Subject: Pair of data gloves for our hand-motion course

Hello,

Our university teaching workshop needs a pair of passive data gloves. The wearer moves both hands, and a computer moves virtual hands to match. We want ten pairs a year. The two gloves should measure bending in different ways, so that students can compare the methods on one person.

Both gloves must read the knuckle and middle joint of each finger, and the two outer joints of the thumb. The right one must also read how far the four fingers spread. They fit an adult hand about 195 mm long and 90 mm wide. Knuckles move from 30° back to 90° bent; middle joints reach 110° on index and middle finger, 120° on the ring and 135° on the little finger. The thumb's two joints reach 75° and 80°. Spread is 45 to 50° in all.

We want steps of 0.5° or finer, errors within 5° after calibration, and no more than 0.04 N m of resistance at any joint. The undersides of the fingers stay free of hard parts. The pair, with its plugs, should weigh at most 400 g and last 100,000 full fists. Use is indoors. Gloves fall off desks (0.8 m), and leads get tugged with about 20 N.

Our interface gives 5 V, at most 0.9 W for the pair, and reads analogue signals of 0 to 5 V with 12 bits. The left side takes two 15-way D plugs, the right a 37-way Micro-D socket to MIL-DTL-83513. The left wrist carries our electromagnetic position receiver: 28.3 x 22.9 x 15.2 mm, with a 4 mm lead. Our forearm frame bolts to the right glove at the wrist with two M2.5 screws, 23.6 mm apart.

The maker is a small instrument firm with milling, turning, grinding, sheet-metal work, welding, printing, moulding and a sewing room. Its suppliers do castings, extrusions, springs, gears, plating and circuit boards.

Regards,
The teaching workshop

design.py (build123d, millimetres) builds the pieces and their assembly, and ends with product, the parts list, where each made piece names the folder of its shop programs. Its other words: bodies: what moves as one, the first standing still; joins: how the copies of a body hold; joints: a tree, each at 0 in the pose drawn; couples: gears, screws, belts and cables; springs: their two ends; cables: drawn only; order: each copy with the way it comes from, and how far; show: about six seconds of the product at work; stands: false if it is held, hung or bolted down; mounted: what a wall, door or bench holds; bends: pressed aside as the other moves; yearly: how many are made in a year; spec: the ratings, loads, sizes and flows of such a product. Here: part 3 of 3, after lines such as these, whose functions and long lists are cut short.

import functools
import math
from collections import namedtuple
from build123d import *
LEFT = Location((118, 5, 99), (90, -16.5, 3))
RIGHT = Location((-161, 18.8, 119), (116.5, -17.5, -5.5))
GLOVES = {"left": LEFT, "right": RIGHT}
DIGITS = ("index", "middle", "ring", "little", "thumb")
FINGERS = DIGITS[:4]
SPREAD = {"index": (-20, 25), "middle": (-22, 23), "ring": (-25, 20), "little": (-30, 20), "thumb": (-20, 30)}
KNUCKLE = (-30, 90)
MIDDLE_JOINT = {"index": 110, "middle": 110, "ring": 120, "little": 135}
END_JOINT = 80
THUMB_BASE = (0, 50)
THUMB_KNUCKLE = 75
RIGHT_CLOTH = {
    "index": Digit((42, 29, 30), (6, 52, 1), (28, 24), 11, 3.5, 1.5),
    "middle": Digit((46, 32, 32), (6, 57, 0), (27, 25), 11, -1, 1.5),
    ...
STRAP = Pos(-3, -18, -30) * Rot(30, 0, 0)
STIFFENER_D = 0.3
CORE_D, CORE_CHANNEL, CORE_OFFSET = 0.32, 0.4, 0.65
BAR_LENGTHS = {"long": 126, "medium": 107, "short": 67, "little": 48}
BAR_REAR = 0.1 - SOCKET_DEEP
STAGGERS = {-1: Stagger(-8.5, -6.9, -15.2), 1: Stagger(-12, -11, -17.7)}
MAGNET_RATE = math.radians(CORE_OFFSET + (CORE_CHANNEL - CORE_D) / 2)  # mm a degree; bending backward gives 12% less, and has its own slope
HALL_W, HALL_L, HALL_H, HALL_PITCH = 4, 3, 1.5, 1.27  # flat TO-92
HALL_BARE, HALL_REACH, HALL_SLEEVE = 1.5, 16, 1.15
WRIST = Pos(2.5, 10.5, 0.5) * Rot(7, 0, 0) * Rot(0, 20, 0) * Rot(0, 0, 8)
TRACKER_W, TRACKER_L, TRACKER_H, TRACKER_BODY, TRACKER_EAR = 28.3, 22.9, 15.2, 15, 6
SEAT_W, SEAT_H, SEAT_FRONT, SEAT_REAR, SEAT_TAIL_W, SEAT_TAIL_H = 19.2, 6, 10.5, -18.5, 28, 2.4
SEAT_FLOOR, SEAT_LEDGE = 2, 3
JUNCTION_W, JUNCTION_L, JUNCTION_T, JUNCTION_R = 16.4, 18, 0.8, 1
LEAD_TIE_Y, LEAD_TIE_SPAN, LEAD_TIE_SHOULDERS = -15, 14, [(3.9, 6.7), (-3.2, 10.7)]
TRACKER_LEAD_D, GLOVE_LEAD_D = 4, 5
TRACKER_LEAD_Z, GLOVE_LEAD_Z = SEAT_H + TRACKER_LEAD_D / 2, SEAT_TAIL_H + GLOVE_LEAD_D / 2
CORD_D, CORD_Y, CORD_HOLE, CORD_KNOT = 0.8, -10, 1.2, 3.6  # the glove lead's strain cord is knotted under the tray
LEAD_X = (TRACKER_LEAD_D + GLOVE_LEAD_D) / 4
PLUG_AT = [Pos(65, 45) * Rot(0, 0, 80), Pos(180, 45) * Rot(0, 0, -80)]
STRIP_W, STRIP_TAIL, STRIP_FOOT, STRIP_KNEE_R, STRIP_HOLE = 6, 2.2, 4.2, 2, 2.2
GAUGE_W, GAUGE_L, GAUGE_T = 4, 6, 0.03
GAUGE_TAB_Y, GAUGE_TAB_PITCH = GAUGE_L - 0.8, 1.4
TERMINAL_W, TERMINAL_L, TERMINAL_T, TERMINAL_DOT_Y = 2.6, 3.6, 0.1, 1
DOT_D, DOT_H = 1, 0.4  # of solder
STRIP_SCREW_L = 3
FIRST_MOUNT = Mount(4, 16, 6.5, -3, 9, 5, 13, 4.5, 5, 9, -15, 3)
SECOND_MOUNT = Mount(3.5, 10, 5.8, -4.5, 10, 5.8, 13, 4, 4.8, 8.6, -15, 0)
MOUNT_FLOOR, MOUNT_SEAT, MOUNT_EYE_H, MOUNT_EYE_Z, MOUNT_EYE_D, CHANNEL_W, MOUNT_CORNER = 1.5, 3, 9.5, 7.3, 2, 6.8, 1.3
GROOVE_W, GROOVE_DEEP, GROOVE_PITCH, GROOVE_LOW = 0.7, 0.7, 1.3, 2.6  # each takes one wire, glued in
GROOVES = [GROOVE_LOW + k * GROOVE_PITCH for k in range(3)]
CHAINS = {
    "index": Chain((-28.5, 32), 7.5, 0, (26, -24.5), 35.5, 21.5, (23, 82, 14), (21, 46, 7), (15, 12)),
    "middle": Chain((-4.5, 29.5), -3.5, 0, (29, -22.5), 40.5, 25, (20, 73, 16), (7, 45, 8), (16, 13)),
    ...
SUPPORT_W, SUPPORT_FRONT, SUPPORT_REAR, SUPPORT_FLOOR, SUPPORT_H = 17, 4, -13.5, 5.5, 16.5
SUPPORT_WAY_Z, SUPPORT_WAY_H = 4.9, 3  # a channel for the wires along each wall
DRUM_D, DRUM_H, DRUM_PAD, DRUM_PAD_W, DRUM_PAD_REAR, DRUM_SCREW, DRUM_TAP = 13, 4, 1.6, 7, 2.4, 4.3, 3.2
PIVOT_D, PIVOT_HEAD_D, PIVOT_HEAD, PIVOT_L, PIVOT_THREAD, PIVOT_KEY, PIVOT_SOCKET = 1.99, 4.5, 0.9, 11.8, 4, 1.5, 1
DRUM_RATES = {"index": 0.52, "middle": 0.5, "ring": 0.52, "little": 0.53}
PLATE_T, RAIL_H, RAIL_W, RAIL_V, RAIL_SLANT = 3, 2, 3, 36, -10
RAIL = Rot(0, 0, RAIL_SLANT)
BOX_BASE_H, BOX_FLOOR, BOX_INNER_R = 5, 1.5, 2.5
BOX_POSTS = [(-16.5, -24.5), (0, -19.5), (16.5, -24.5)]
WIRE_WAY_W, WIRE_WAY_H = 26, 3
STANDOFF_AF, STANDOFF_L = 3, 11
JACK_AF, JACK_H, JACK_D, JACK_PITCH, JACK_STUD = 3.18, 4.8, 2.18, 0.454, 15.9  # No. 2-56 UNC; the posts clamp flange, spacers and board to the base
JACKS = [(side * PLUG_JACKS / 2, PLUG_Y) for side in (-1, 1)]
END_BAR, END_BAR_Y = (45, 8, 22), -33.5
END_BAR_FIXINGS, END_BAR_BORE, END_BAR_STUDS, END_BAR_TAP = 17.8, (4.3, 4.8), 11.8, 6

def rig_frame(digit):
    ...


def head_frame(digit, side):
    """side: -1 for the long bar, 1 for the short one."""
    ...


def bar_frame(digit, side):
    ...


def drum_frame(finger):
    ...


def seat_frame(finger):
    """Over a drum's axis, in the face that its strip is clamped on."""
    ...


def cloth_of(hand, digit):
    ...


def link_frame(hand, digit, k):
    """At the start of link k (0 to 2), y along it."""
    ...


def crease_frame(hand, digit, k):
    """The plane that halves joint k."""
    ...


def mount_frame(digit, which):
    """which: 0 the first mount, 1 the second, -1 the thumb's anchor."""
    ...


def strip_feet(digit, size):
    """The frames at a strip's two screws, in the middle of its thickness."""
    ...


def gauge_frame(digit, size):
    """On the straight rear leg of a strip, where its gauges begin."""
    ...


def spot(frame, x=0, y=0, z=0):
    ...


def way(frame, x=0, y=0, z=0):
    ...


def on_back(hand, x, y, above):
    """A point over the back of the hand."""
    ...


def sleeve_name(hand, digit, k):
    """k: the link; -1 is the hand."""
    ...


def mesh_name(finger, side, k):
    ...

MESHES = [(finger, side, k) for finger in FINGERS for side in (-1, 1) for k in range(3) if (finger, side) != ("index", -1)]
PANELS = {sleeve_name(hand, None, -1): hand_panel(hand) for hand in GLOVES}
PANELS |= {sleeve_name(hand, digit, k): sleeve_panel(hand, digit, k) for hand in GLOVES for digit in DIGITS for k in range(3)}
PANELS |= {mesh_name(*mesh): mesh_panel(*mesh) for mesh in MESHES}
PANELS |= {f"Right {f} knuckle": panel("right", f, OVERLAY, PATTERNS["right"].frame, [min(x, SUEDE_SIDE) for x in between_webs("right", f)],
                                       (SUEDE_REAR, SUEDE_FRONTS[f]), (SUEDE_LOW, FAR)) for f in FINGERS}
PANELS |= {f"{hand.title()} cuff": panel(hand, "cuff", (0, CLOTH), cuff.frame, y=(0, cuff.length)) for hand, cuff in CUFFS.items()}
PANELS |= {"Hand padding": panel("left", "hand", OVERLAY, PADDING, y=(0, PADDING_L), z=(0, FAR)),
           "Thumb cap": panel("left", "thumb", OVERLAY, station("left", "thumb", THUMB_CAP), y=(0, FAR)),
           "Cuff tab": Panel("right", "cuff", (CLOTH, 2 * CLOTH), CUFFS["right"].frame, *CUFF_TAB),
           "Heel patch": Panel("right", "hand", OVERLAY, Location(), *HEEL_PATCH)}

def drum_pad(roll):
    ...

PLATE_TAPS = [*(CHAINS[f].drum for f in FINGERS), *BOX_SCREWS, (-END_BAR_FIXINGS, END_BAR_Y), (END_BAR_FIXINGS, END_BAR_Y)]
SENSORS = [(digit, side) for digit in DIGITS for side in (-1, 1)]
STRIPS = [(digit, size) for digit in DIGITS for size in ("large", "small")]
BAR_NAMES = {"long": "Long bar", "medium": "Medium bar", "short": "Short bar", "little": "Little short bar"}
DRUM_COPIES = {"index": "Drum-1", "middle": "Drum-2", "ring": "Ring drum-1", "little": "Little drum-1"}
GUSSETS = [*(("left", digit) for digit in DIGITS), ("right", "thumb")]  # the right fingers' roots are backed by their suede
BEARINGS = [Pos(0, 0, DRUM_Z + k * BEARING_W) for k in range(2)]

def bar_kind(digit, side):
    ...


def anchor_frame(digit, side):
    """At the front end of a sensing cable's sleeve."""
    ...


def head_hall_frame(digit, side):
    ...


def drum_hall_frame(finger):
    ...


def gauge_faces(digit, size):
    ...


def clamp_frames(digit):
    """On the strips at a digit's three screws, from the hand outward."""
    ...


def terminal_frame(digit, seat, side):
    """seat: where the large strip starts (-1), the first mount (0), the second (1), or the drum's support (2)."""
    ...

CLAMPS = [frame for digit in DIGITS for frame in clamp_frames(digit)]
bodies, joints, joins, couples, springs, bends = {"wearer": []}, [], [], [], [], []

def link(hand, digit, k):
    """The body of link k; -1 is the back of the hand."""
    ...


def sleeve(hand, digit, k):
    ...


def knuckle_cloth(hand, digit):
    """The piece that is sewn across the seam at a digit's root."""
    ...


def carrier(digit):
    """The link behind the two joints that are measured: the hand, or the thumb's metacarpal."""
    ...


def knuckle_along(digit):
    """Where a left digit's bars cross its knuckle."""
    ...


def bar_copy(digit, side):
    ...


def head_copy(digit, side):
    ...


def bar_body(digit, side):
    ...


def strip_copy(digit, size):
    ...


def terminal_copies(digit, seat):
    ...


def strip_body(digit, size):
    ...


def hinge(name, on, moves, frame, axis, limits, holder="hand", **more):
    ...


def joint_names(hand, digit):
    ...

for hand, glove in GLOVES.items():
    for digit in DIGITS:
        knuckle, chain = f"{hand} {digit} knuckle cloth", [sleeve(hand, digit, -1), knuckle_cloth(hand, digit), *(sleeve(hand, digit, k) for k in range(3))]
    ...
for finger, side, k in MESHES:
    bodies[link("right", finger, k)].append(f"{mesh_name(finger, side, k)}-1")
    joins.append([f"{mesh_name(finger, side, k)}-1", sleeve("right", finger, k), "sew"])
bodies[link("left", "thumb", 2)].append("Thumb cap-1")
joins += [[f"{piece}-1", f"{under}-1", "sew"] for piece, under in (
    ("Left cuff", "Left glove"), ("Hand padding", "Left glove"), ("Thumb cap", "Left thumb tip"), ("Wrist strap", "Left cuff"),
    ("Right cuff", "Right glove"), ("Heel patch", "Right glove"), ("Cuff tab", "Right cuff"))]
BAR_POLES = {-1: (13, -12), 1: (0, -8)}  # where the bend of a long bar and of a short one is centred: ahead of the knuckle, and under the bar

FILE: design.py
for n, digit in enumerate(DIGITS, 1):
    c, thumb = carrier(digit), digit == "thumb"
    seats = ["Block pad-1", "Guide pad-1", "Guide pad-2"] if thumb else [sleeve("left", digit, k) for k in (-1, 0, 1)]
    for k, (fitting, seat) in enumerate(zip((f"Block-{n}", f"Twin guide-{n}", f"Single guide-{n}"), seats), c):
        bodies[link("left", digit, k)] += [fitting] + [seat] * thumb
        joins += [[fitting, seat, "glue"]] + [[seat, sleeve("left", digit, k), "glue"]] * thumb
    knuckle, beyond = ((0, THUMB_KNUCKLE), END_JOINT) if thumb else (KNUCKLE, MIDDLE_JOINT[digit])
    bent = {-1: (knuckle[0], knuckle[1] + beyond), 1: knuckle}
    for side, length in ((-1, "long"), (1, "short")):
        m, bar, head, drive = SENSORS.index((digit, side)) + 1, bar_copy(digit, side), LEFT * head_frame(digit, side), f"{digit} {length} bar bend"
        bodies[link("left", digit, c)] += [head_copy(digit, side), f"Tension magnet-{m}", f"Hall sensor-{m}"]
        bodies[bar_body(digit, side)] = [bar, f"Anchor sleeve-{m}"]
        bodies[f"{digit} {length} magnet"] = [f"Moving magnet-{m}", f"Cable ferrule-{m}"]
        pole = LEFT * bar_frame(digit, side) * Pos(0, knuckle_along(digit), 0) * Pos(0, *BAR_POLES[side])
        hinge(drive, link("left", digit, c), bar_body(digit, side), pole, (-1, 0, 0), bent[side], "load", flexes=bar)
        joins += [[piece, head_copy(digit, side), "glue"] for piece in (f"Tension magnet-{m}", f"Hall sensor-{m}", bar, f"Block-{n}")]
        joins += [[f"Cable ferrule-{m}", f"Moving magnet-{m}", "glue"], [f"Anchor sleeve-{m}", bar, "glue"]]
        joints.append({"name": f"{digit} {length} magnet", "type": "slide", "on": link("left", digit, c), "moves": f"{digit} {length} magnet",
                       "at": spot(head, 0, STAGGERS[side].magnet, -CORE_OFFSET),
                       "axis": way(head, y=-1), "range": [angle * MAGNET_RATE for angle in bent[side]]})
        couples.append({"follows": f"{digit} {length} magnet", "drive": drive, "ratio": MAGNET_RATE, "cable": True})
        pressing = [f"Twin guide-{n}", *(sleeve("left", digit, k) for k in range(3)), knuckle_cloth("left", digit)] + [f"Single guide-{n}"] * (side < 0) + seats[1:] * thumb
        bends += [[bar, other] for other in pressing]  # a bar slides in its guides and lies on the cloth as it bends
joins += [["Junction tray-1", "Left glove-1", "glue"], ["Tracker base-1", "Left glove-1", "glue"], ["Tracker base-1", "Junction tray-1", "glue"],
          ["Junction board-1", "Junction tray-1", "glue"], ["Tracker tie-1", "Junction tray-1", "tie"], ["Tracker tie-1", "Tracker receiver-1", "tie"],
          ["Lead tie-1", "Tracker base-1", "tie"]]

for n, digit in enumerate(DIGITS, 1):
    c = carrier(digit)
    seats = {-1: "Second mount-6" if digit == "thumb" else DRUM_COPIES[digit], 0: f"First mount-{n}", 1: f"Second mount-{n}"}
    if digit == "thumb":
        bodies[link("right", digit, c)].append(seats[-1])
        joins.append([seats[-1], sleeve("right", digit, c), "glue"])
    else:
        magnets, rings = ([f"{piece}-{2 * n - 1}", f"{piece}-{2 * n}"] for piece in ("Drum magnet", "Bearing outer ring"))
        bodies[f"{digit} drum"] = [DRUM_COPIES[digit], f"Clamp plate-{len(CLAMPS) + n}", *rings, *magnets]
        hinge(f"{digit} drum", "wearer", f"{digit} drum", RIGHT * drum_frame(digit) * BEARINGS[1], (0, 0, 1),
              [limit * DRUM_RATES[digit] for limit in SPREAD[digit]], "load")
        # In a fist the cloth on the palm's side folds up under the plate and what stands in it, and the cloth of a joint's back lies under its mount.
        over = ["Knuckle plate-1", seats[1], *(f"{piece}-{m}" for piece in ("Drum support", "Drum pivot", "Support dowel") for m in range(max(n - 1, 1), n + 1))]
        bends += [[sleeve("right", digit, 0), piece] for piece in over]
        joins += [*([ring, DRUM_COPIES[digit], "press"] for ring in rings), *([m, DRUM_COPIES[digit], "glue"] for m in magnets),
                  *([piece, f"Drum support-{n}", "glue"] for piece in (f"Hall sensor-{10 + n}", *terminal_copies(digit, 2))),
                  [f"Support dowel-{n}", "Knuckle plate-1", "press"]]
    for seat, name in seats.items():
        body = link("right", digit, c + 1 + seat) if seat >= 0 else strip_body(digit, "large")
        bodies[body] += [*terminal_copies(digit, seat), f"Clamp plate-{3 * n - 1 + seat}", f"Strip screw-{3 * n - 1 + seat}"]
        joins += [[terminal, name, "glue"] for terminal in terminal_copies(digit, seat)]
    for k, size in enumerate(("large", "small")):
        m, strip, (rear, front) = 2 * STRIPS.index((digit, size)), strip_copy(digit, size), strip_feet(digit, size)
        bodies[strip_body(digit, size)] += [strip, f"Strain gauge-{m + 1}", f"Strain gauge-{m + 2}"]
        bodies[link("right", digit, c + 1 + k)].append(seats[k])
        joins += [[seats[k], sleeve("right", digit, c + 1 + k), "glue"], [f"Strain gauge-{m + 1}", strip, "glue"], [f"Strain gauge-{m + 2}", strip, "glue"]]
        springs.append({"copy": strip, "from": [strip_body(digit, size), (RIGHT * rear).position], "to": [link("right", digit, c + 1 + k), (RIGHT * front).position]})
joins += [["Knuckle plate-1", "Right glove-1", "glue"], ["Strap stay-1", "Palm strap-1", "glue"], ["Socket shell-1", "Amplifier board-1", "solder"],
          ["Wire pad-1", "Box cover-1", "glue"], *([f"Socket spacer-{n}", "Amplifier board-1", "glue"] for n in (1, 2))]
# What rides on the root of a thumb presses the cloth behind it aside.
bends += [["Left glove-1", piece] for piece in ("Block-5", "Sensor head-5", "Short sensor head-5")]
bends += [[cloth, "Second mount-6"] for cloth in ("Right glove-1", knuckle_cloth("right", "thumb"))]
joins += [j for n in (1, 2) for j in ([f"Eye pin-{n}", "Knuckle plate-1", "press"], ["Palm strap-1", f"Eye pin-{n}", "tie"])]


# ======== Order of assembly

def put(names, frame=None, x=0, y=0, z=0, travel=25):
    return {"put": names if isinstance(names, list) else [names], **({"from": way(frame, x, y, z), "travel": travel} if frame else {})}


def numbered(piece, count, first=1):
    return [f"{piece}-{n}" for n in range(first, first + count)]


def put_terminals(digit, seat):
    return [put(name, RIGHT * terminal_frame(digit, seat, side), z=1, travel=2) for name, side in zip(terminal_copies(digit, seat), (-1, 1))]


def sew_glove(hand):
    """The hand first, then each digit from its root outward, then what lies over them."""
    glove = GLOVES[hand]

    def lay(name, x=0, y=0, z=0):
        return put(f"{name}-1", glove * PANELS[name].frame, x, y, z, travel=3)

    steps = [put(sleeve(hand, None, -1)), lay(f"{hand.title()} cuff", y=-1)]
    for digit in DIGITS:
        if (hand, digit) in GUSSETS:
            steps.append(put(knuckle_cloth(hand, digit), glove * link_frame(hand, digit, 0), y=1, travel=10))
        steps += [lay(sleeve_name(hand, digit, k), y=1) for k in range(3)]
    if hand == "left":
        return steps + [lay("Hand padding", z=1), lay("Thumb cap", y=1), put("Wrist strap-1", glove * STRAP, 0.6, 0, 1)]
    steps += [lay(f"Right {f} knuckle", z=1) for f in FINGERS] + [lay(mesh_name(*mesh), y=1) for mesh in MESHES]
    return steps + [lay("Heel patch", x=1), lay("Cuff tab", x=1)]


order = [*sew_glove("left"), put(["Block pad-1", *numbered("Guide pad", 2)], LEFT * rig_frame("thumb"), z=1)]
# The tension magnet goes in dry, and the slider's pull seats it on its shoulder. Once the slider is seen to run free, paste epoxy locks it from behind.
for m, (digit, side) in enumerate(SENSORS, 1):
    head = LEFT * head_frame(digit, side)
    slider = {"group": f"slider {m}", "steps": [put(f"Cable ferrule-{m}"), put(f"Moving magnet-{m}", head, y=-1, travel=5)]}
    bar = LEFT * bar_frame(digit, side)
    steps = [put(head_copy(digit, side)), put(bar_copy(digit, side), bar, y=1, travel=10), slider, put(f"@slider {m}", head, y=-1),
             put(f"Anchor sleeve-{m}", bar, y=1, travel=5), put(f"Tension magnet-{m}", head, y=-1), put(f"Hall sensor-{m}", head, z=1)]
    order += [{"group": f"sensor {m}", "steps": steps}, put(f"@sensor {m}", head, z=1)]
order += [put([f"Block-{n}", f"Twin guide-{n}", f"Single guide-{n}"], LEFT * rig_frame(digit), z=1) for n, digit in enumerate(DIGITS, 1)]
tracker = [put("Junction tray-1"), put("Tracker base-1", LEFT * WRIST, y=-1), put("Junction board-1", LEFT * WRIST, z=1), put("Tracker receiver-1", LEFT * WRIST, z=1),
           {"put": ["Tracker tie-1", "Lead tie-1"], "in_place": "tied"}]
order += [{"group": "tracker", "steps": tracker}, put("@tracker", LEFT * WRIST, y=0.6, z=1, travel=40), put(numbered("Lead plug", 2), Location(), z=1),
          {"group": "right glove", "steps": sew_glove("right")}, put("@right glove", Location(), x=-1, travel=100)]
on_plate = [put("Knuckle plate-1"), put(numbered("Eye pin", 2), RIGHT * RAIL, y=1), put(numbered("Support dowel", 4), RIGHT, z=1)]
for n, finger in enumerate(FINGERS, 1):
    bearings = [put([f"Bearing outer ring-{m}", f"Bearing inner ring-{m}"], RIGHT, z=-1, travel=10) for m in (2 * n, 2 * n - 1)]
    on_plate += [{"group": f"support {n}", "steps": [put(f"Drum support-{n}"), put(f"Hall sensor-{10 + n}", RIGHT, z=1), *put_terminals(finger, 2)]},
                 put(f"@support {n}", RIGHT, z=1),
                 {"group": f"drum {n}", "steps": [put(DRUM_COPIES[finger]), *bearings, put(numbered("Drum magnet", 2, 2 * n - 1), RIGHT, z=-1, travel=10)]},
                 put(f"@drum {n}", RIGHT, z=1)]
on_plate += [put(numbered("Drum pivot", 4), RIGHT, z=1), put("Box base-1", RIGHT, z=1), put(numbered("Base screw", 2), RIGHT, z=1),
             put("End bar-1", RIGHT, z=1), put(numbered("End bar screw", 2) + numbered("Frame screw", 2), RIGHT, z=1)]
order += [{"group": "plate", "steps": on_plate}, put("@plate", RIGHT, z=1, travel=40), {"put": ["Palm strap-1"], "in_place": "threaded"},
          put("Strap stay-1", RIGHT * RAIL, y=-1, travel=16), put("Second mount-6", RIGHT * mount_frame("thumb", -1), z=1)]

for n, digit in enumerate(DIGITS, 1):
    order += [put(f"First mount-{n}", RIGHT * mount_frame(digit, 0), z=1), put(f"Second mount-{n}", RIGHT * mount_frame(digit, 1), z=1)]
    order += [step for seat in (-1, 0, 1) for step in put_terminals(digit, seat)]
    if digit != "thumb":
        order.append(put(f"Clamp plate-{len(CLAMPS) + n}", RIGHT * seat_frame(digit), z=1, travel=5))
    for size in ("large", "small"):
        m, leg = 2 * STRIPS.index((digit, size)), RIGHT * gauge_frame(digit, size)
        order += [{"group": f"{digit} {size} strip",
                   "steps": [put(strip_copy(digit, size)), put(f"Strain gauge-{m + 1}", leg, z=1, travel=3), put(f"Strain gauge-{m + 2}", leg, z=-1, travel=3)]},
                  put(f"@{digit} {size} strip", RIGHT * mount_frame(digit, 0), z=1)]
    order += [put(f"{piece}-{3 * n - 2 + k}", RIGHT * frame, z=1, travel=5) for k, frame in enumerate(clamp_frames(digit)) for piece in ("Clamp plate", "Strip screw")]
# The spacers are bonded on the board first. The socket is drawn down on them by two No. 2 screws and nuts on the bench, and only then soldered,
# so that the jack posts later clamp the same stack and load no tail.
# The board comes with its wires soldered in. They are laid to the terminals before the box is shut, and a strip is changed at its terminals alone.
on_board = [put("Amplifier board-1"), put(numbered("Socket spacer", 2), RIGHT, z=1), put(["Socket shell-1", "Socket insert-1"], RIGHT, z=1)]
order += [{"group": "board", "steps": on_board}, put("@board", RIGHT, z=1),
          put(numbered("Jack post", 2), RIGHT, z=1), put(numbered("Standoff", 3), RIGHT, z=1),
          {"group": "cover", "steps": [put("Box cover-1"), put("Wire pad-1", RIGHT, z=-1)]}, put("@cover", RIGHT, z=1), put(numbered("Cover screw", 3), RIGHT, z=1)]


# ======== Wiring

cables = []
SUPPLY_VOLTS, WIRE_D, SLEEVE_D = 5, 0.6, 1.9
# Each sensor is wired to one column of three holes: +5 V, ground, signal.
JUNCTION_COLUMNS, JUNCTION_ROWS, JUNCTION_OUT = [(k - 4.5) * 1.4 for k in range(10)], (7.4, 5.9, 4.4), -3.2
JUNCTION_SUPPLY = [(x, JUNCTION_OUT - 2) for x in JUNCTION_COLUMNS[4:6]]
AMPLIFIER_COLUMNS, AMPLIFIER_ROWS = [(k - 6.5) * 1.8 for k in range(14)], (-3.6, -5.1, -6.6)
# The way of each sensor's wires over the left hand: x, y and height over the cloth; their sleeve covers the second to the fourth point.
WIRE_WAYS = [[(25, 49, 5), (28, 43, 3), (27, 36, 3), (23, 29, 3.5)], [(33, 49, 5), (32, 42, 4), (32, 34, 4), (30, 24, 6)],
             [(8, 45, 4), (14, 40, 3.5), (20, 34, 5), (24, 27, 6)], [(14, 46, 5), (20, 42, 5), (26, 35, 7), (27, 26, 7)],
             [(-17, 43, 4), (-11, 40, 1.6), (-4, 38.5, 1.6), (4, 37.5, 1.6), (13, 33, 2)], [(-13, 45, 4.5), (-6, 43, 2), (3, 40.5, 1.8), (11, 38, 1.8), (18, 30, 2.5)],
             [(-41, 41, 6), (-36, 33, 3.5), (-32, 28.5, 2.5), (-26, 25, 2), (-12, 26, 2.5), (2, 26, 3), (12, 24.5, 3)],
             [(-38, 41, 6), (-35, 35, 4.5), (-31, 31, 3), (-26, 29, 2), (-12, 30, 2), (2, 30.5, 2.5), (13, 26.5, 3.5)],
             [(39, 20, -2), (36, 19, 3), (32, 18, 5), (27, 17, 5)], [(40, 18, -4), (37, 17, 1), (33, 15, 4), (27, 14, 4)]]
DOOR_PLACES = (4, 8, 2, 6, 1, 3, 0, 0.5, 7, 9)  # of each sensor's wires, side by side in the tray's wall
WIRE_COLOURS = [("yellow", "green", "black"), ("red", "orange", "white"), ("yellow", "white", "grey"), ("green", "yellow", "blue"), ("white", "green", "black"),
                ("yellow", "brown", "black"), ("red", "green", "purple"), ("red", "white", "purple"), ("white", "blue", "brown"), ("orange", "white", "blue")]


def cable(d, finish, glove, points):
    """points: (body, place in the glove's frame)"""
    places = [spot(glove, *p) for _, p in points]
    runs = [(b - a).normalized() for a, b in zip(places, places[1:])]
    heads = [runs[0], *((a + b).normalized() for a, b in zip(runs, runs[1:])), runs[-1]]
    cables.append({"d": d, "finish": finish, "through": [[body, place, head] for (body, _), place, head in zip(points, places, heads)]})


for m, (digit, side) in enumerate(SENSORS):
    home, bar, head = link("left", digit, carrier(digit)), bar_frame(digit, side), head_frame(digit, side)
    length, bent = BAR_LENGTHS[bar_kind(digit, side)], bar_body(digit, side)
    bend_y = knuckle_along(digit) + BAR_POLES[side][0]
    straight = [(home, 2), (home, bend_y - 4), *((bent, bend_y + (length - bend_y) * share) for share in (0.35, 0.7))]
    # The stiffener is cast in. The sensing cable is bared at both ends, soldered in the ferrule and crimped in the anchor sleeve.
    cable(STIFFENER_D, "steel", LEFT, [(body, spot(bar, 0, y, 0)) for body, y in [(home, BAR_REAR), *straight, (bent, length)]])
    cable(CORE_D, "steel", LEFT, [(f"{digit} {'long' if side < 0 else 'short'} magnet", spot(head, 0, STAGGERS[side].magnet + 0.2, -CORE_OFFSET)),
                                  *((body, spot(bar, 0, y, -CORE_OFFSET)) for body, y in straight), (bent, anchor_frame(digit, side).position)])
    run = [on_back("left", *p) for p in WIRE_WAYS[m]]
    cable(SLEEVE_D, "black rubber", LEFT, [("wearer", p) for p in run[1:4]])
    for k, colour in enumerate(WIRE_COLOURS[m]):
        snug = Vector(math.cos(k * math.tau / 3), 0, math.sin(k * math.tau / 3)) * 0.36
        tail = spot(head_hall_frame(digit, side), (k - 1) * HALL_PITCH, -HALL_REACH, HALL_H / 2)
        door = (8.5 - 0.68 * DOOR_PLACES[m], SEAT_LEDGE + 1.3 + 0.65 * k)
        loose = [p + Vector(0, (k - 1) * 1.1, 0) for p in run[4:]]
        cable(WIRE_D, f"{colour} plastic", LEFT, [(home, tail), *(("wearer", p) for p in (
            run[0] + snug * 2, *(p + snug for p in run[1:4]), *loose, spot(WRIST, 14, door[0] + 1, door[1] + 0.5), spot(WRIST, SEAT_W / 2, *door),
            spot(WRIST, JUNCTION_COLUMNS[m] + 0.8, JUNCTION_ROWS[k], door[1] + 0.2), spot(WRIST, JUNCTION_COLUMNS[m], JUNCTION_ROWS[k], SEAT_LEDGE + JUNCTION_T)))])


# Both leads run straight over the base's tail, and then bend by three diameters' radius or more under the strap: points in the strap's frame
TRACKER_LEAD_WAY = [(8.6, 20, 27.8), (7.2, 14, 28.2), (5.2, 7.5, 28), (2.6, 0, 27.6), (-0.8, -11, 27.4), (-5, -26, 28)]
GLOVE_LEAD_WAY = [(12, 19, 23.7), (11.2, 13, 25.2), (9.6, 6.5, 26.2), (7.3, -1.5, 27.2), (4.2, -12, 27.3), (2.5, -28, 27)]


def lead_way(x, z, under_strap, plug):
    """From the tie, under the strap and down to a plug."""
    on_glove = [*(spot(WRIST, x, y, z) for y in (LEAD_TIE_Y, SEAT_REAR)), *(spot(STRAP, *p) for p in under_strap)]
    return [*(spot(LEFT, *p) for p in on_glove), *(spot(plug, 0, y, z) for y, z in ((-38, 15), (-14, 8.5), (0, 7.5), (8, 7.5)))]


def lead(d, finish, starts, rest):
    cable(d, finish, Location(), [("wearer", p) for p in (*(spot(LEFT * WRIST, *s) for s in starts), *rest)])


glove_lead, board_top = lead_way(LEAD_X, GLOVE_LEAD_Z, GLOVE_LEAD_WAY, PLUG_AT[1]), SEAT_LEDGE + JUNCTION_T
lead(TRACKER_LEAD_D, "#e6e0d4 plastic", [(-LEAD_X, -TRACKER_L / 2, TRACKER_LEAD_Z)], lead_way(-LEAD_X, TRACKER_LEAD_Z, TRACKER_LEAD_WAY, PLUG_AT[0]))
lead(GLOVE_LEAD_D, "#23262b rubber", [(LEAD_X, -TRACKER_L / 2 - 0.1, GLOVE_LEAD_Z)], glove_lead)
# Its aramid cord takes the pull; its twelve cores (supply, return and ten signals) lie slack in a bow.
lead(CORD_D, "#c9b458 fabric", [(LEAD_X, CORD_Y, 0.4), (LEAD_X, CORD_Y, SEAT_LEDGE), (LEAD_X, CORD_Y - 2.5, SEAT_LEDGE + 1.2)], glove_lead)
for k, ((x, y), colour) in enumerate(zip(JUNCTION_SUPPLY + [(x, JUNCTION_OUT) for x in JUNCTION_COLUMNS], ("red", "black", *(c[0] for c in WIRE_COLOURS)))):
    across, up = (k // 3 - 1.5) * 0.7, (k % 3 - 1) * 0.65
    lead(WIRE_D, f"{colour} plastic", [(x, y, board_top), (x, y - 1, board_top + 1.1 + up), (across - LEAD_X, -7.5, board_top + 1.1 + up),
                                       (LEAD_X + across, -SEAT_FRONT, board_top + 1.1 + up)],
         [p + Vector(across, -up, up / 2) for p in glove_lead])


def into_box(column, row, lane):
    x, z = AMPLIFIER_COLUMNS[column], BOX_BASE_H - WIRE_WAY_H + WIRE_D * (0.55 + lane // 2)
    beside = x + WIRE_D * (lane % 2 - 0.5)
    return [("wearer", Vector(p)) for p in ((beside * 1.15, 2.5, z + 0.2), (beside, -1, z), (beside, AMPLIFIER_ROWS[row] + 0.8, z + 0.5),
                                            (x, AMPLIFIER_ROWS[row], BOX_BASE_H))]


def bow(a, b, slack, toward):
    """Three points between a and b, on an arc toward one side that is longer than the straight way by the slack."""
    chord = b - a
    out = (toward - chord * (toward.dot(chord) / chord.dot(chord))).normalized()
    half = next(t / 50 for t in range(1, 150) if 4 * math.sin(t / 200) / math.sin(t / 50) >= 1 + slack / chord.length)
    return [(a + b) / 2 + (chord * math.sin(t) + out * chord.length * (math.cos(t) - math.cos(half))) / (2 * math.sin(half)) for t in (-half / 2, 0, half / 2)]


def on(body, *points):
    return [(body, point) for point in points]


def dot(digit, seat, side, lane, end):
    """A terminal's solder dot: of the lower pad (lane 0) or the upper one, at the rear end (-1) or the front."""
    return spot(terminal_frame(digit, seat, side), side * (0.5 - lane) * GROOVE_PITCH, end * TERMINAL_DOT_Y, TERMINAL_T + DOT_H)


def groove(frame, wide, side, z, *along):
    return [spot(frame, side * (wide - GROOVE_DEEP) / 2, y, z) for y in along]


def block_groove(digit, seat, side, lane):
    """From a mount's terminal out through its rear block."""
    m = SECOND_MOUNT if seat else FIRST_MOUNT
    return [dot(digit, seat, side, lane, -1), *groove(mount_frame(digit, seat), m.block_w, side, GROOVES[lane], m.rear + m.block_l, m.rear + 1, m.rear - 0.5)]


def slack_over(digit, k):
    """What a wire needs beyond the straight way, to lie over joint k of a right digit at the end of its range."""
    limit = (THUMB_BASE[1], THUMB_KNUCKLE, END_JOINT)[k] if digit == "thumb" else (KNUCKLE[1], MIDDLE_JOINT[digit])[k]
    return WIRE_ARM * math.radians(limit - RIGHT_CLOTH[digit].bends[k]) + WIRE_SPARE


# The two gauges of a strip lie in series from +5 V to ground. Only hair-thin jumpers of enamelled copper-silver wire touch a strip.
# Each is tacked down to the gauge's edge, and then arches free to a terminal behind, with more slack than any bend takes up.
# From there each gauge has two wires, glued into the grooves on its side, with a loop over each joint. Those of a small strip
# also run on to the second mount, where the bridge is probed.
WIRE_ARM, WIRE_SPARE, JUMPER_D, WRAP_D, WRAP_L = 9.5, 2, 0.05, 2, 2.5
JUMPER_SLACK, DRUM_JUMPER_SLACK = 3.5, 4
# A drum's four wires, 25 x 0.04 copper in silicone, leave it in a free hairpin that touches nothing and is glued down on the plate.
# They resist far less than the strip drives. The hairpin's y and z, from the drum's axis:
SERVICE_LOOP, SERVICE_LOOP_END = [(-9, 11.9), (-14, 12.7), (-18.5, 12.3), (-21.5, 9.5), (-20.5, 6.6)], (6.5, -16.5, 0.5)
GAUGE_WIRES = (("red", -1, 0, 0), ("black", -1, 1, 2), ("red", 1, 0, 2), ("black", 1, 1, 1))  # colour, side, lane, and row on the board
for n, digit in enumerate(DIGITS):
    thumb, c = digit == "thumb", carrier(digit)
    column, first, start = (0 if thumb else 2 + 3 * n), mount_frame(digit, 0), mount_frame(digit, -1) if thumb else drum_frame(digit)
    base, home, near, far = link("right", digit, c), strip_body(digit, "large"), link("right", digit, c + 1), link("right", digit, c + 2)
    ends = spot(first, 0, FIRST_MOUNT.rear, MOUNT_SEAT), spot(start, 0, SUPPORT_FRONT, MOUNT_SEAT + 2 * (not thumb))
    wrap, run = (ends[0] + ends[1]) / 2 + way(start, z=2.5), (ends[1] - ends[0]).normalized() * WRAP_L / 2
    cable(WRAP_D, "red plastic", RIGHT, on(base, wrap - run, wrap + run))
    for k, (colour, side, lane, row) in enumerate(GAUGE_WIRES):
        across, finish = (k - 1.5) * 0.9, f"{colour} plastic"
        for size, seat in (("large", -1), ("small", 0)):
            leg, face, m = gauge_frame(digit, size), gauge_faces(digit, size)[side > 0], SECOND_MOUNT if seat else FIRST_MOUNT
            tab = spot(face, (2 * lane - 1) * GAUGE_TAB_PITCH, GAUGE_TAB_Y, GAUGE_T + DOT_H)
            tack, edge = (spot(leg, side * x, GAUGE_TAB_Y - lane, -0.4 * side) for x in (GAUGE_W / 2, STRIP_W / 2 + 0.4))
            end = [dot(digit, seat, side, lane, 1)]
            if seat == 0:
                end[:0] = groove(first, m.cheek_w, side, GROOVES[2] + 0.2 * lane - 0.1, m.front + 0.5, m.front, m.cheek_rear, m.cheek_rear - 0.5)
            elif thumb:
                end[:0] = [spot(start, side * (m.cheek_w / 2 + 0.3), y, GROOVES[lane]) for y in (m.front + 0.5, m.front, m.cheek_rear, m.cheek_rear - 0.5)]
            slack, lean = (JUMPER_SLACK, 1.5) if seat == 0 or thumb else (DRUM_JUMPER_SLACK, -0.2)
            cable(JUMPER_D, "copper", RIGHT, on(strip_body(digit, size), tab, tack, edge, *bow(edge, end[0], slack, way(leg, side * lean, 0, 1)), *end))

        if thumb:
            to_box = [Vector(p) + Vector(0, across, 0) for p in ((-41, -14, -19), (-35, -8, -6), (-27, 1, 1.5), (-20, 5, 2))]
            out = block_groove(digit, -1, side, lane)
            past = [spot(start, side * (SECOND_MOUNT.block_w + WIRE_D) / 2, y, 1 + 0.7 * lane) for y in (SECOND_MOUNT.front + 0.5, 0, -10, SECOND_MOUNT.rear - 0.5)]
            for own, points in ((column, out), (column + 1, past)):
                loop = bow(points[-1], to_box[0], slack_over(digit, 0), way(start, z=1))
                cable(WIRE_D, finish, RIGHT, on(home, *points, loop[0]) + on("wearer", *loop[1:], *to_box) + into_box(own, row, k))
            arrives = past[:1]
        else:
            inward, abreast = -math.copysign(1, CHAINS[digit].drum[0]), side * (1.5 - lane) * (WIRE_D + 0.2)
            x, y, z = SERVICE_LOOP_END
            loop = [spot(start, abreast, *p) for p in SERVICE_LOOP]
            laid = [spot(start, abreast + inward * x / 2.5, y + inward * abreast / 2, 3.4), spot(start, inward * x, y + inward * abreast, z)]
            cable(WIRE_D, "red plastic" if side < 0 else "black plastic", RIGHT,
                  on(home, dot(digit, -1, side, lane, -1), *loop[:2]) + on("wearer", *loop[2:], *laid) + into_box(column, row, k))
            front, rear = groove(start, SUPPORT_W, side, SUPPORT_WAY_Z + (lane - 0.5) * GROOVE_PITCH, SUPPORT_FRONT, SUPPORT_REAR - 0.3)
            cable(WIRE_D, finish, RIGHT, on("wearer", dot(digit, 2, side, lane, -1), rear, spot(start, side * 5, -15.5, 2.5 + k * 0.5)) + into_box(column + 1, row, k))
            arrives = [front, dot(digit, 2, side, lane, 1)]

        leaves, tied = block_groove(digit, 0, side, lane), wrap + way(start, side * 0.35, 0, 0.7 * lane - 0.35)
        spare = slack_over(digit, c + 1) - (leaves[-1] - tied).length - (tied - arrives[0]).length + (leaves[-1] - arrives[0]).length
        cable(WIRE_D, finish, RIGHT, on(near, *leaves, *bow(leaves[-1], tied - run, spare / 2, way(first, side, 0, 0.8)))
              + on(base, tied - run, tied + run, *bow(tied + run, arrives[0], spare / 2, way(start, side, 0, 1.2)), *arrives))
        m = FIRST_MOUNT
        leaves = [dot(digit, 0, side, lane, 1), *groove(first, m.cheek_w, side, GROOVES[lane], m.cheek_rear, m.front - 1, m.front + 0.5)]
        arrives = block_groove(digit, 1, side, lane)[::-1]
        loop = bow(leaves[-1], arrives[0], slack_over(digit, c + 2), way(crease_frame("right", digit, c + 2), z=1))
        cable(WIRE_D, finish, RIGHT, on(near, *leaves, *loop[:2]) + on(far, loop[2], *arrives))
    for row, colour in enumerate(("red", "black", "blue") * (not thumb)):
        tails = [spot(drum_hall_frame(digit), (row - 1) * HALL_PITCH, -HALL_REACH - past, HALL_H / 2 + past / 3) for past in (0, 1.5)]
        corner = [Vector(24, 2 + 0.7 * row, 2.5)] * (digit == "little")
        cable(WIRE_D, f"{colour} plastic", RIGHT, on("wearer", *tails, *corner) + into_box(column + 2, row, row))



def pose(left, right, thumbs, spread):
    """The three joints of the left fingers, of the right fingers and of both thumbs, from straight."""
    move = {}
    for hand, angles in (("left", left), ("right", right)):
        for digit, fan in zip(DIGITS, (1, 0.3, -0.4, -1, 1)):
            own = thumbs if digit == "thumb" else angles
            move |= {name: angle - bent for name, angle, bent in zip(joint_names(hand, digit), own, cloth_of(hand, digit).bends)}
            move[f"{hand} {digit} spread"] = spread * fan * (0.6 if hand == "left" else 1)
            if hand == "left":
                move[f"{digit} short bar bend"] = own[carrier(digit) + 1]
                move[f"{digit} long bar bend"] = own[carrier(digit) + 1] + own[carrier(digit) + 2]
            elif digit != "thumb":
                move[f"{digit} drum"] = spread * fan * DRUM_RATES[digit]
    return move


# ======== Pieces

def made(folder, material, finish, **more):
    return {"folder": folder, "material": material, "finish": finish, **more}


def tapped(d, *holes):
    pitch = {1.6: 0.35, 2: 0.4, JACK_D: JACK_PITCH, 2.5: 0.45}[d]
    return [{"male": False, "d": d, "pitch": pitch, "from": list(a), "to": list(b)} for a, b in holes]


def made_drum(folder, finger):
    pad = drum_pad(CHAINS[finger].roll)
    return made(folder, ALUMINIUM, "aluminium", threads=tapped(2, (pad.position, spot(pad, z=-DRUM_TAP))))


ALUMINIUM, BAR_MATERIAL = "aluminium 6061-T6", "rubber"
CLOTH_COLOURS = {"mesh": "#c9c0b4", "tab": "#c9c0b4", "patch": "#8d8478", "knuckle": "#2b2e38"}
pieces = {name: made(name.lower().replace(" ", "_"), "fabric", CLOTH_COLOURS.get(name.split()[-1], "#1d1e24") + " fabric") for name in (*PANELS, "Knuckle gusset")}
# All bars come from one mould, and are glued in printed heads, whose bores can be reamed
pieces |= {name: made(f"{kind}_bar", BAR_MATERIAL, "#c4622d plastic") for kind, name in BAR_NAMES.items()}
pieces |= {strip_copy(*s)[:-2]: made("_".join((*s, "strip")), "stainless spring steel 301", "stainless steel", flexible=True) for s in STRIPS}
pieces |= {
    "Wrist strap": made("wrist_strap", "rubber CR", "#1d1e24 rubber"),
    "Sensor head": made("sensor_head", "resin", "#c4622d plastic"),
    "Short sensor head": made("short_sensor_head", "resin", "#c4622d plastic"),
    "Anchor sleeve": {"bought": "micro crimp sleeve 0.8 x 0.35 x 1", "material": "copper", "finish": "copper"},
    "Cable ferrule": made("cable_ferrule", "brass C360", "brass"),
    "Moving magnet": {"bought": "MAGNET 2x4"},
    "Tension magnet": {"bought": "block magnet 3 x 3 x 3, NdFeB N42, nickel plated", "finish": "chrome", "grams": 0.2},
    "Hall sensor": {"bought": "linear Hall sensor SS495A 5 V 7 mA, leads sleeved", "finish": "black plastic", "grams": 0.2},
    "Block": made("block", "brass C260", "brass"),
    "Twin guide": made("twin_guide", "brass C260", "brass"),
    "Single guide": made("single_guide", "brass C260", "brass"),
    "Guide pad": made("guide_pad", "foam", "black foam"),
    "Block pad": made("block_pad", "foam", "black foam"),
    "Tracker base": made("tracker_base", "PETG", "#c0201e plastic"),
    "Junction tray": made("junction_tray", "PETG", "#1d1e24 plastic"),
    "Junction board": made("junction_board", "FR4", "green plastic"),
    "Tracker receiver": {"bought": "electromagnetic position tracker receiver, 6 degrees of freedom", "finish": "#b4b9ba plastic", "material": "ABS", "grams": 9},
    "Tracker tie": {"bought": "cable tie 2.5 x 100", "material": "PA6", "finish": "white plastic", "flexible": True},
    "Lead tie": {"bought": "cable tie 2.5 x 70", "material": "PA6", "finish": "white plastic", "flexible": True},
    "Lead plug": {"bought": "D-sub plug DA-15 with hood", "material": "ABS", "finish": "grey plastic", "grams": 18},
    "Knuckle plate": made("knuckle_plate", ALUMINIUM, "aluminium", threads=tapped(2, *(((*p, 0), (*p, -PLATE_T)) for p in PLATE_TAPS))),
    "Eye pin": {"bought": "hardened dowel pin ISO 8734 2 x 20", "material": "stainless steel 420", "finish": "stainless steel"},
    "Palm strap": {"bought": "hook-and-loop webbing strap 15 mm", "material": "fabric", "finish": "#17171a fabric"},
    "Strap stay": made("strap_stay", "aluminium 5052-H32", "black paint"),
    "Drum support": made("drum_support", ALUMINIUM, "aluminium"),
    "Support dowel": {"bought": "ISO2338 2x6"},
    "Drum": made_drum("drum", "index"),
    "Ring drum": made_drum("ring_drum", "ring"),
    "Little drum": made_drum("little_drum", "little"),
    "Bearing outer ring": {"bought": "ball bearing 682, 2 x 5 x 1.5", "material": "stainless steel 420", "finish": "stainless steel", "grams": 0.1},
    "Bearing inner ring": {"bought": "ball bearing 682, 2 x 5 x 1.5", "material": "stainless steel 420", "finish": "stainless steel", "grams": 0.05},
    "Drum pivot": made("drum_pivot", "stainless steel 303", "stainless steel",
                       threads=[{"male": True, "d": 2, "pitch": 0.4, "from": [0, 0, PIVOT_THREAD - PIVOT_L], "to": [0, 0, -PIVOT_L]}]),
    "Drum magnet": {"bought": "MAGNET 2x1"},
    "First mount": made("first_mount", ALUMINIUM, "aluminium", threads=tapped(2, ((0, 0, MOUNT_SEAT), (0, 0, 0)))),
    "Second mount": made("second_mount", ALUMINIUM, "aluminium", threads=tapped(2, ((0, 0, MOUNT_SEAT), (0, 0, 0)))),
    "Strain gauge": {"bought": "Karma foil strain gauge 1000 ohm, carrier 4 x 6, gauge factor 2, 1e7 cycles at +-1800 microstrain", "finish": "#b0a79c plastic", "grams": 0.01},
    "Terminal": {"bought": "bondable solder terminal, two pads", "finish": "#b4501e plastic", "grams": 0.01},
    "Clamp plate": made("clamp_plate", "stainless steel 304", "stainless steel"),
    "Strip screw": {"bought": "slotted cheese head screw ISO 1207 M2x3, thread lock", "material": "stainless steel 304", "finish": "stainless steel",
                    "threads": [{"male": True, "d": 2, "pitch": 0.4, "from": [0, 0, 0], "to": [0, 0, -STRIP_SCREW_L]}]},
    "Box base": made("box_base", ALUMINIUM, "aluminium",
                     threads=tapped(1.6, *(((*p, BOX_BASE_H), (*p, 0)) for p in BOX_POSTS)) + tapped(JACK_D, *(((*p, BOX_BASE_H), (*p, 0)) for p in JACKS))),
    "Base screw": {"bought": "ISO4762 M2x4"},
    "Amplifier board": made("amplifier_board", "FR4", "green plastic"),
    "Socket shell": {"bought": "Micro-D socket, 37 ways, solid 26 AWG tails", "finish": "nickel", "grams": 5},
    "Socket insert": {"bought": "Micro-D socket, 37 ways, solid 26 AWG tails", "finish": "black plastic", "grams": 1},
    "Socket spacer": {"bought": "round spacer No. 2, 1/8 x 5/16 in", "material": "brass C360", "finish": "nickel"},
    "Jack post": {"bought": "Micro-D jack post No. 2-56, stud 5/8 in", "material": "stainless steel 303", "finish": "stainless steel",
                  "threads": [{"male": True, "d": JACK_D, "pitch": JACK_PITCH, "from": [0, 0, 0], "to": [0, 0, -JACK_STUD]}]},
    "Standoff": {"bought": "hexagon standoff M1.6 x 11, male and female", "material": "brass C360", "finish": "nickel",
                 "threads": [{"male": True, "d": 1.6, "pitch": 0.35, "from": [0, 0, 0], "to": [0, 0, -5]}, *tapped(1.6, ((0, 0, STANDOFF_L), (0, 0, STANDOFF_L - 5)))]},
    "Box cover": made("box_cover", ALUMINIUM, "aluminium"),
    "Wire pad": made("wire_pad", "silicone", "black rubber"),
    "Cover screw": {"bought": "ISO4762 M1.6x6", "finish": "stainless steel"},
    "End bar": made("end_bar", ALUMINIUM, "aluminium",
                    threads=tapped(2.5, *(((x, 0, END_BAR[2]), (x, 0, END_BAR[2] - END_BAR_TAP)) for x in (-END_BAR_STUDS, END_BAR_STUDS)))),
    "End bar screw": {"bought": "ISO4762 M2x20", "finish": "stainless steel"},
    "Frame screw": {"bought": "ISO4762 M2.5x5", "finish": "blackened steel"},
}

product = {
    "name": "Pair of data gloves, passive hand exoskeletons that measure the finger joints",
    "yearly": 10,
    "pieces": pieces,
    "bodies": bodies,
    "joins": joins,
    "joints": joints,
    "couples": couples,
    "springs": springs,
    "bends": bends,
    # Left rail: 5 V, 70 mA, from the interface through Lead plug-2 and the dark lead to the junction board.
    #   Ten Hall sensors: three wires each to the board, then an RC filter and one core each to the interface's 12-bit inputs.
    #   Tracker receiver: passive coils, by the pale lead to Lead plug-1.
    # Right rail: 5 V, 59 mA, from the interface through the Micro-D socket to the amplifier board.
    #   Ten half bridges: four jumpers and four wires each to the board, an instrumentation amplifier of gain 51, and one contact each.
    #   Four Hall sensors: three wires each to the board, and one contact each.
    # The interface limits the current of both rails. Neither glove has a cell, motor, brake or stop button.
    "cables": cables,
    "order": order,
    "show": [{"move": pose((0, 0, 0), (8, 16, 2), (0, 0, 0), 8), "seconds": 1.3}, {"move": pose((44, 16, 42), (36, 58, 42), (0, 4, 6), 0), "seconds": 1.8},
             {"move": pose((2, 2, 2), (12, 22, 4), (10, 34, 20), 3), "seconds": 1.7}, {"move": dict.fromkeys(pose(*[(0, 0, 0)] * 3, 0), 0), "seconds": 1.2}],
    "stands": False,
    "mounted": ["Left glove-1", "Right glove-1"],
    "spec": {"volts": SUPPLY_VOLTS, "watts": 0.65, "use": "held", "drop_mm": 800, "grams": 330},
}
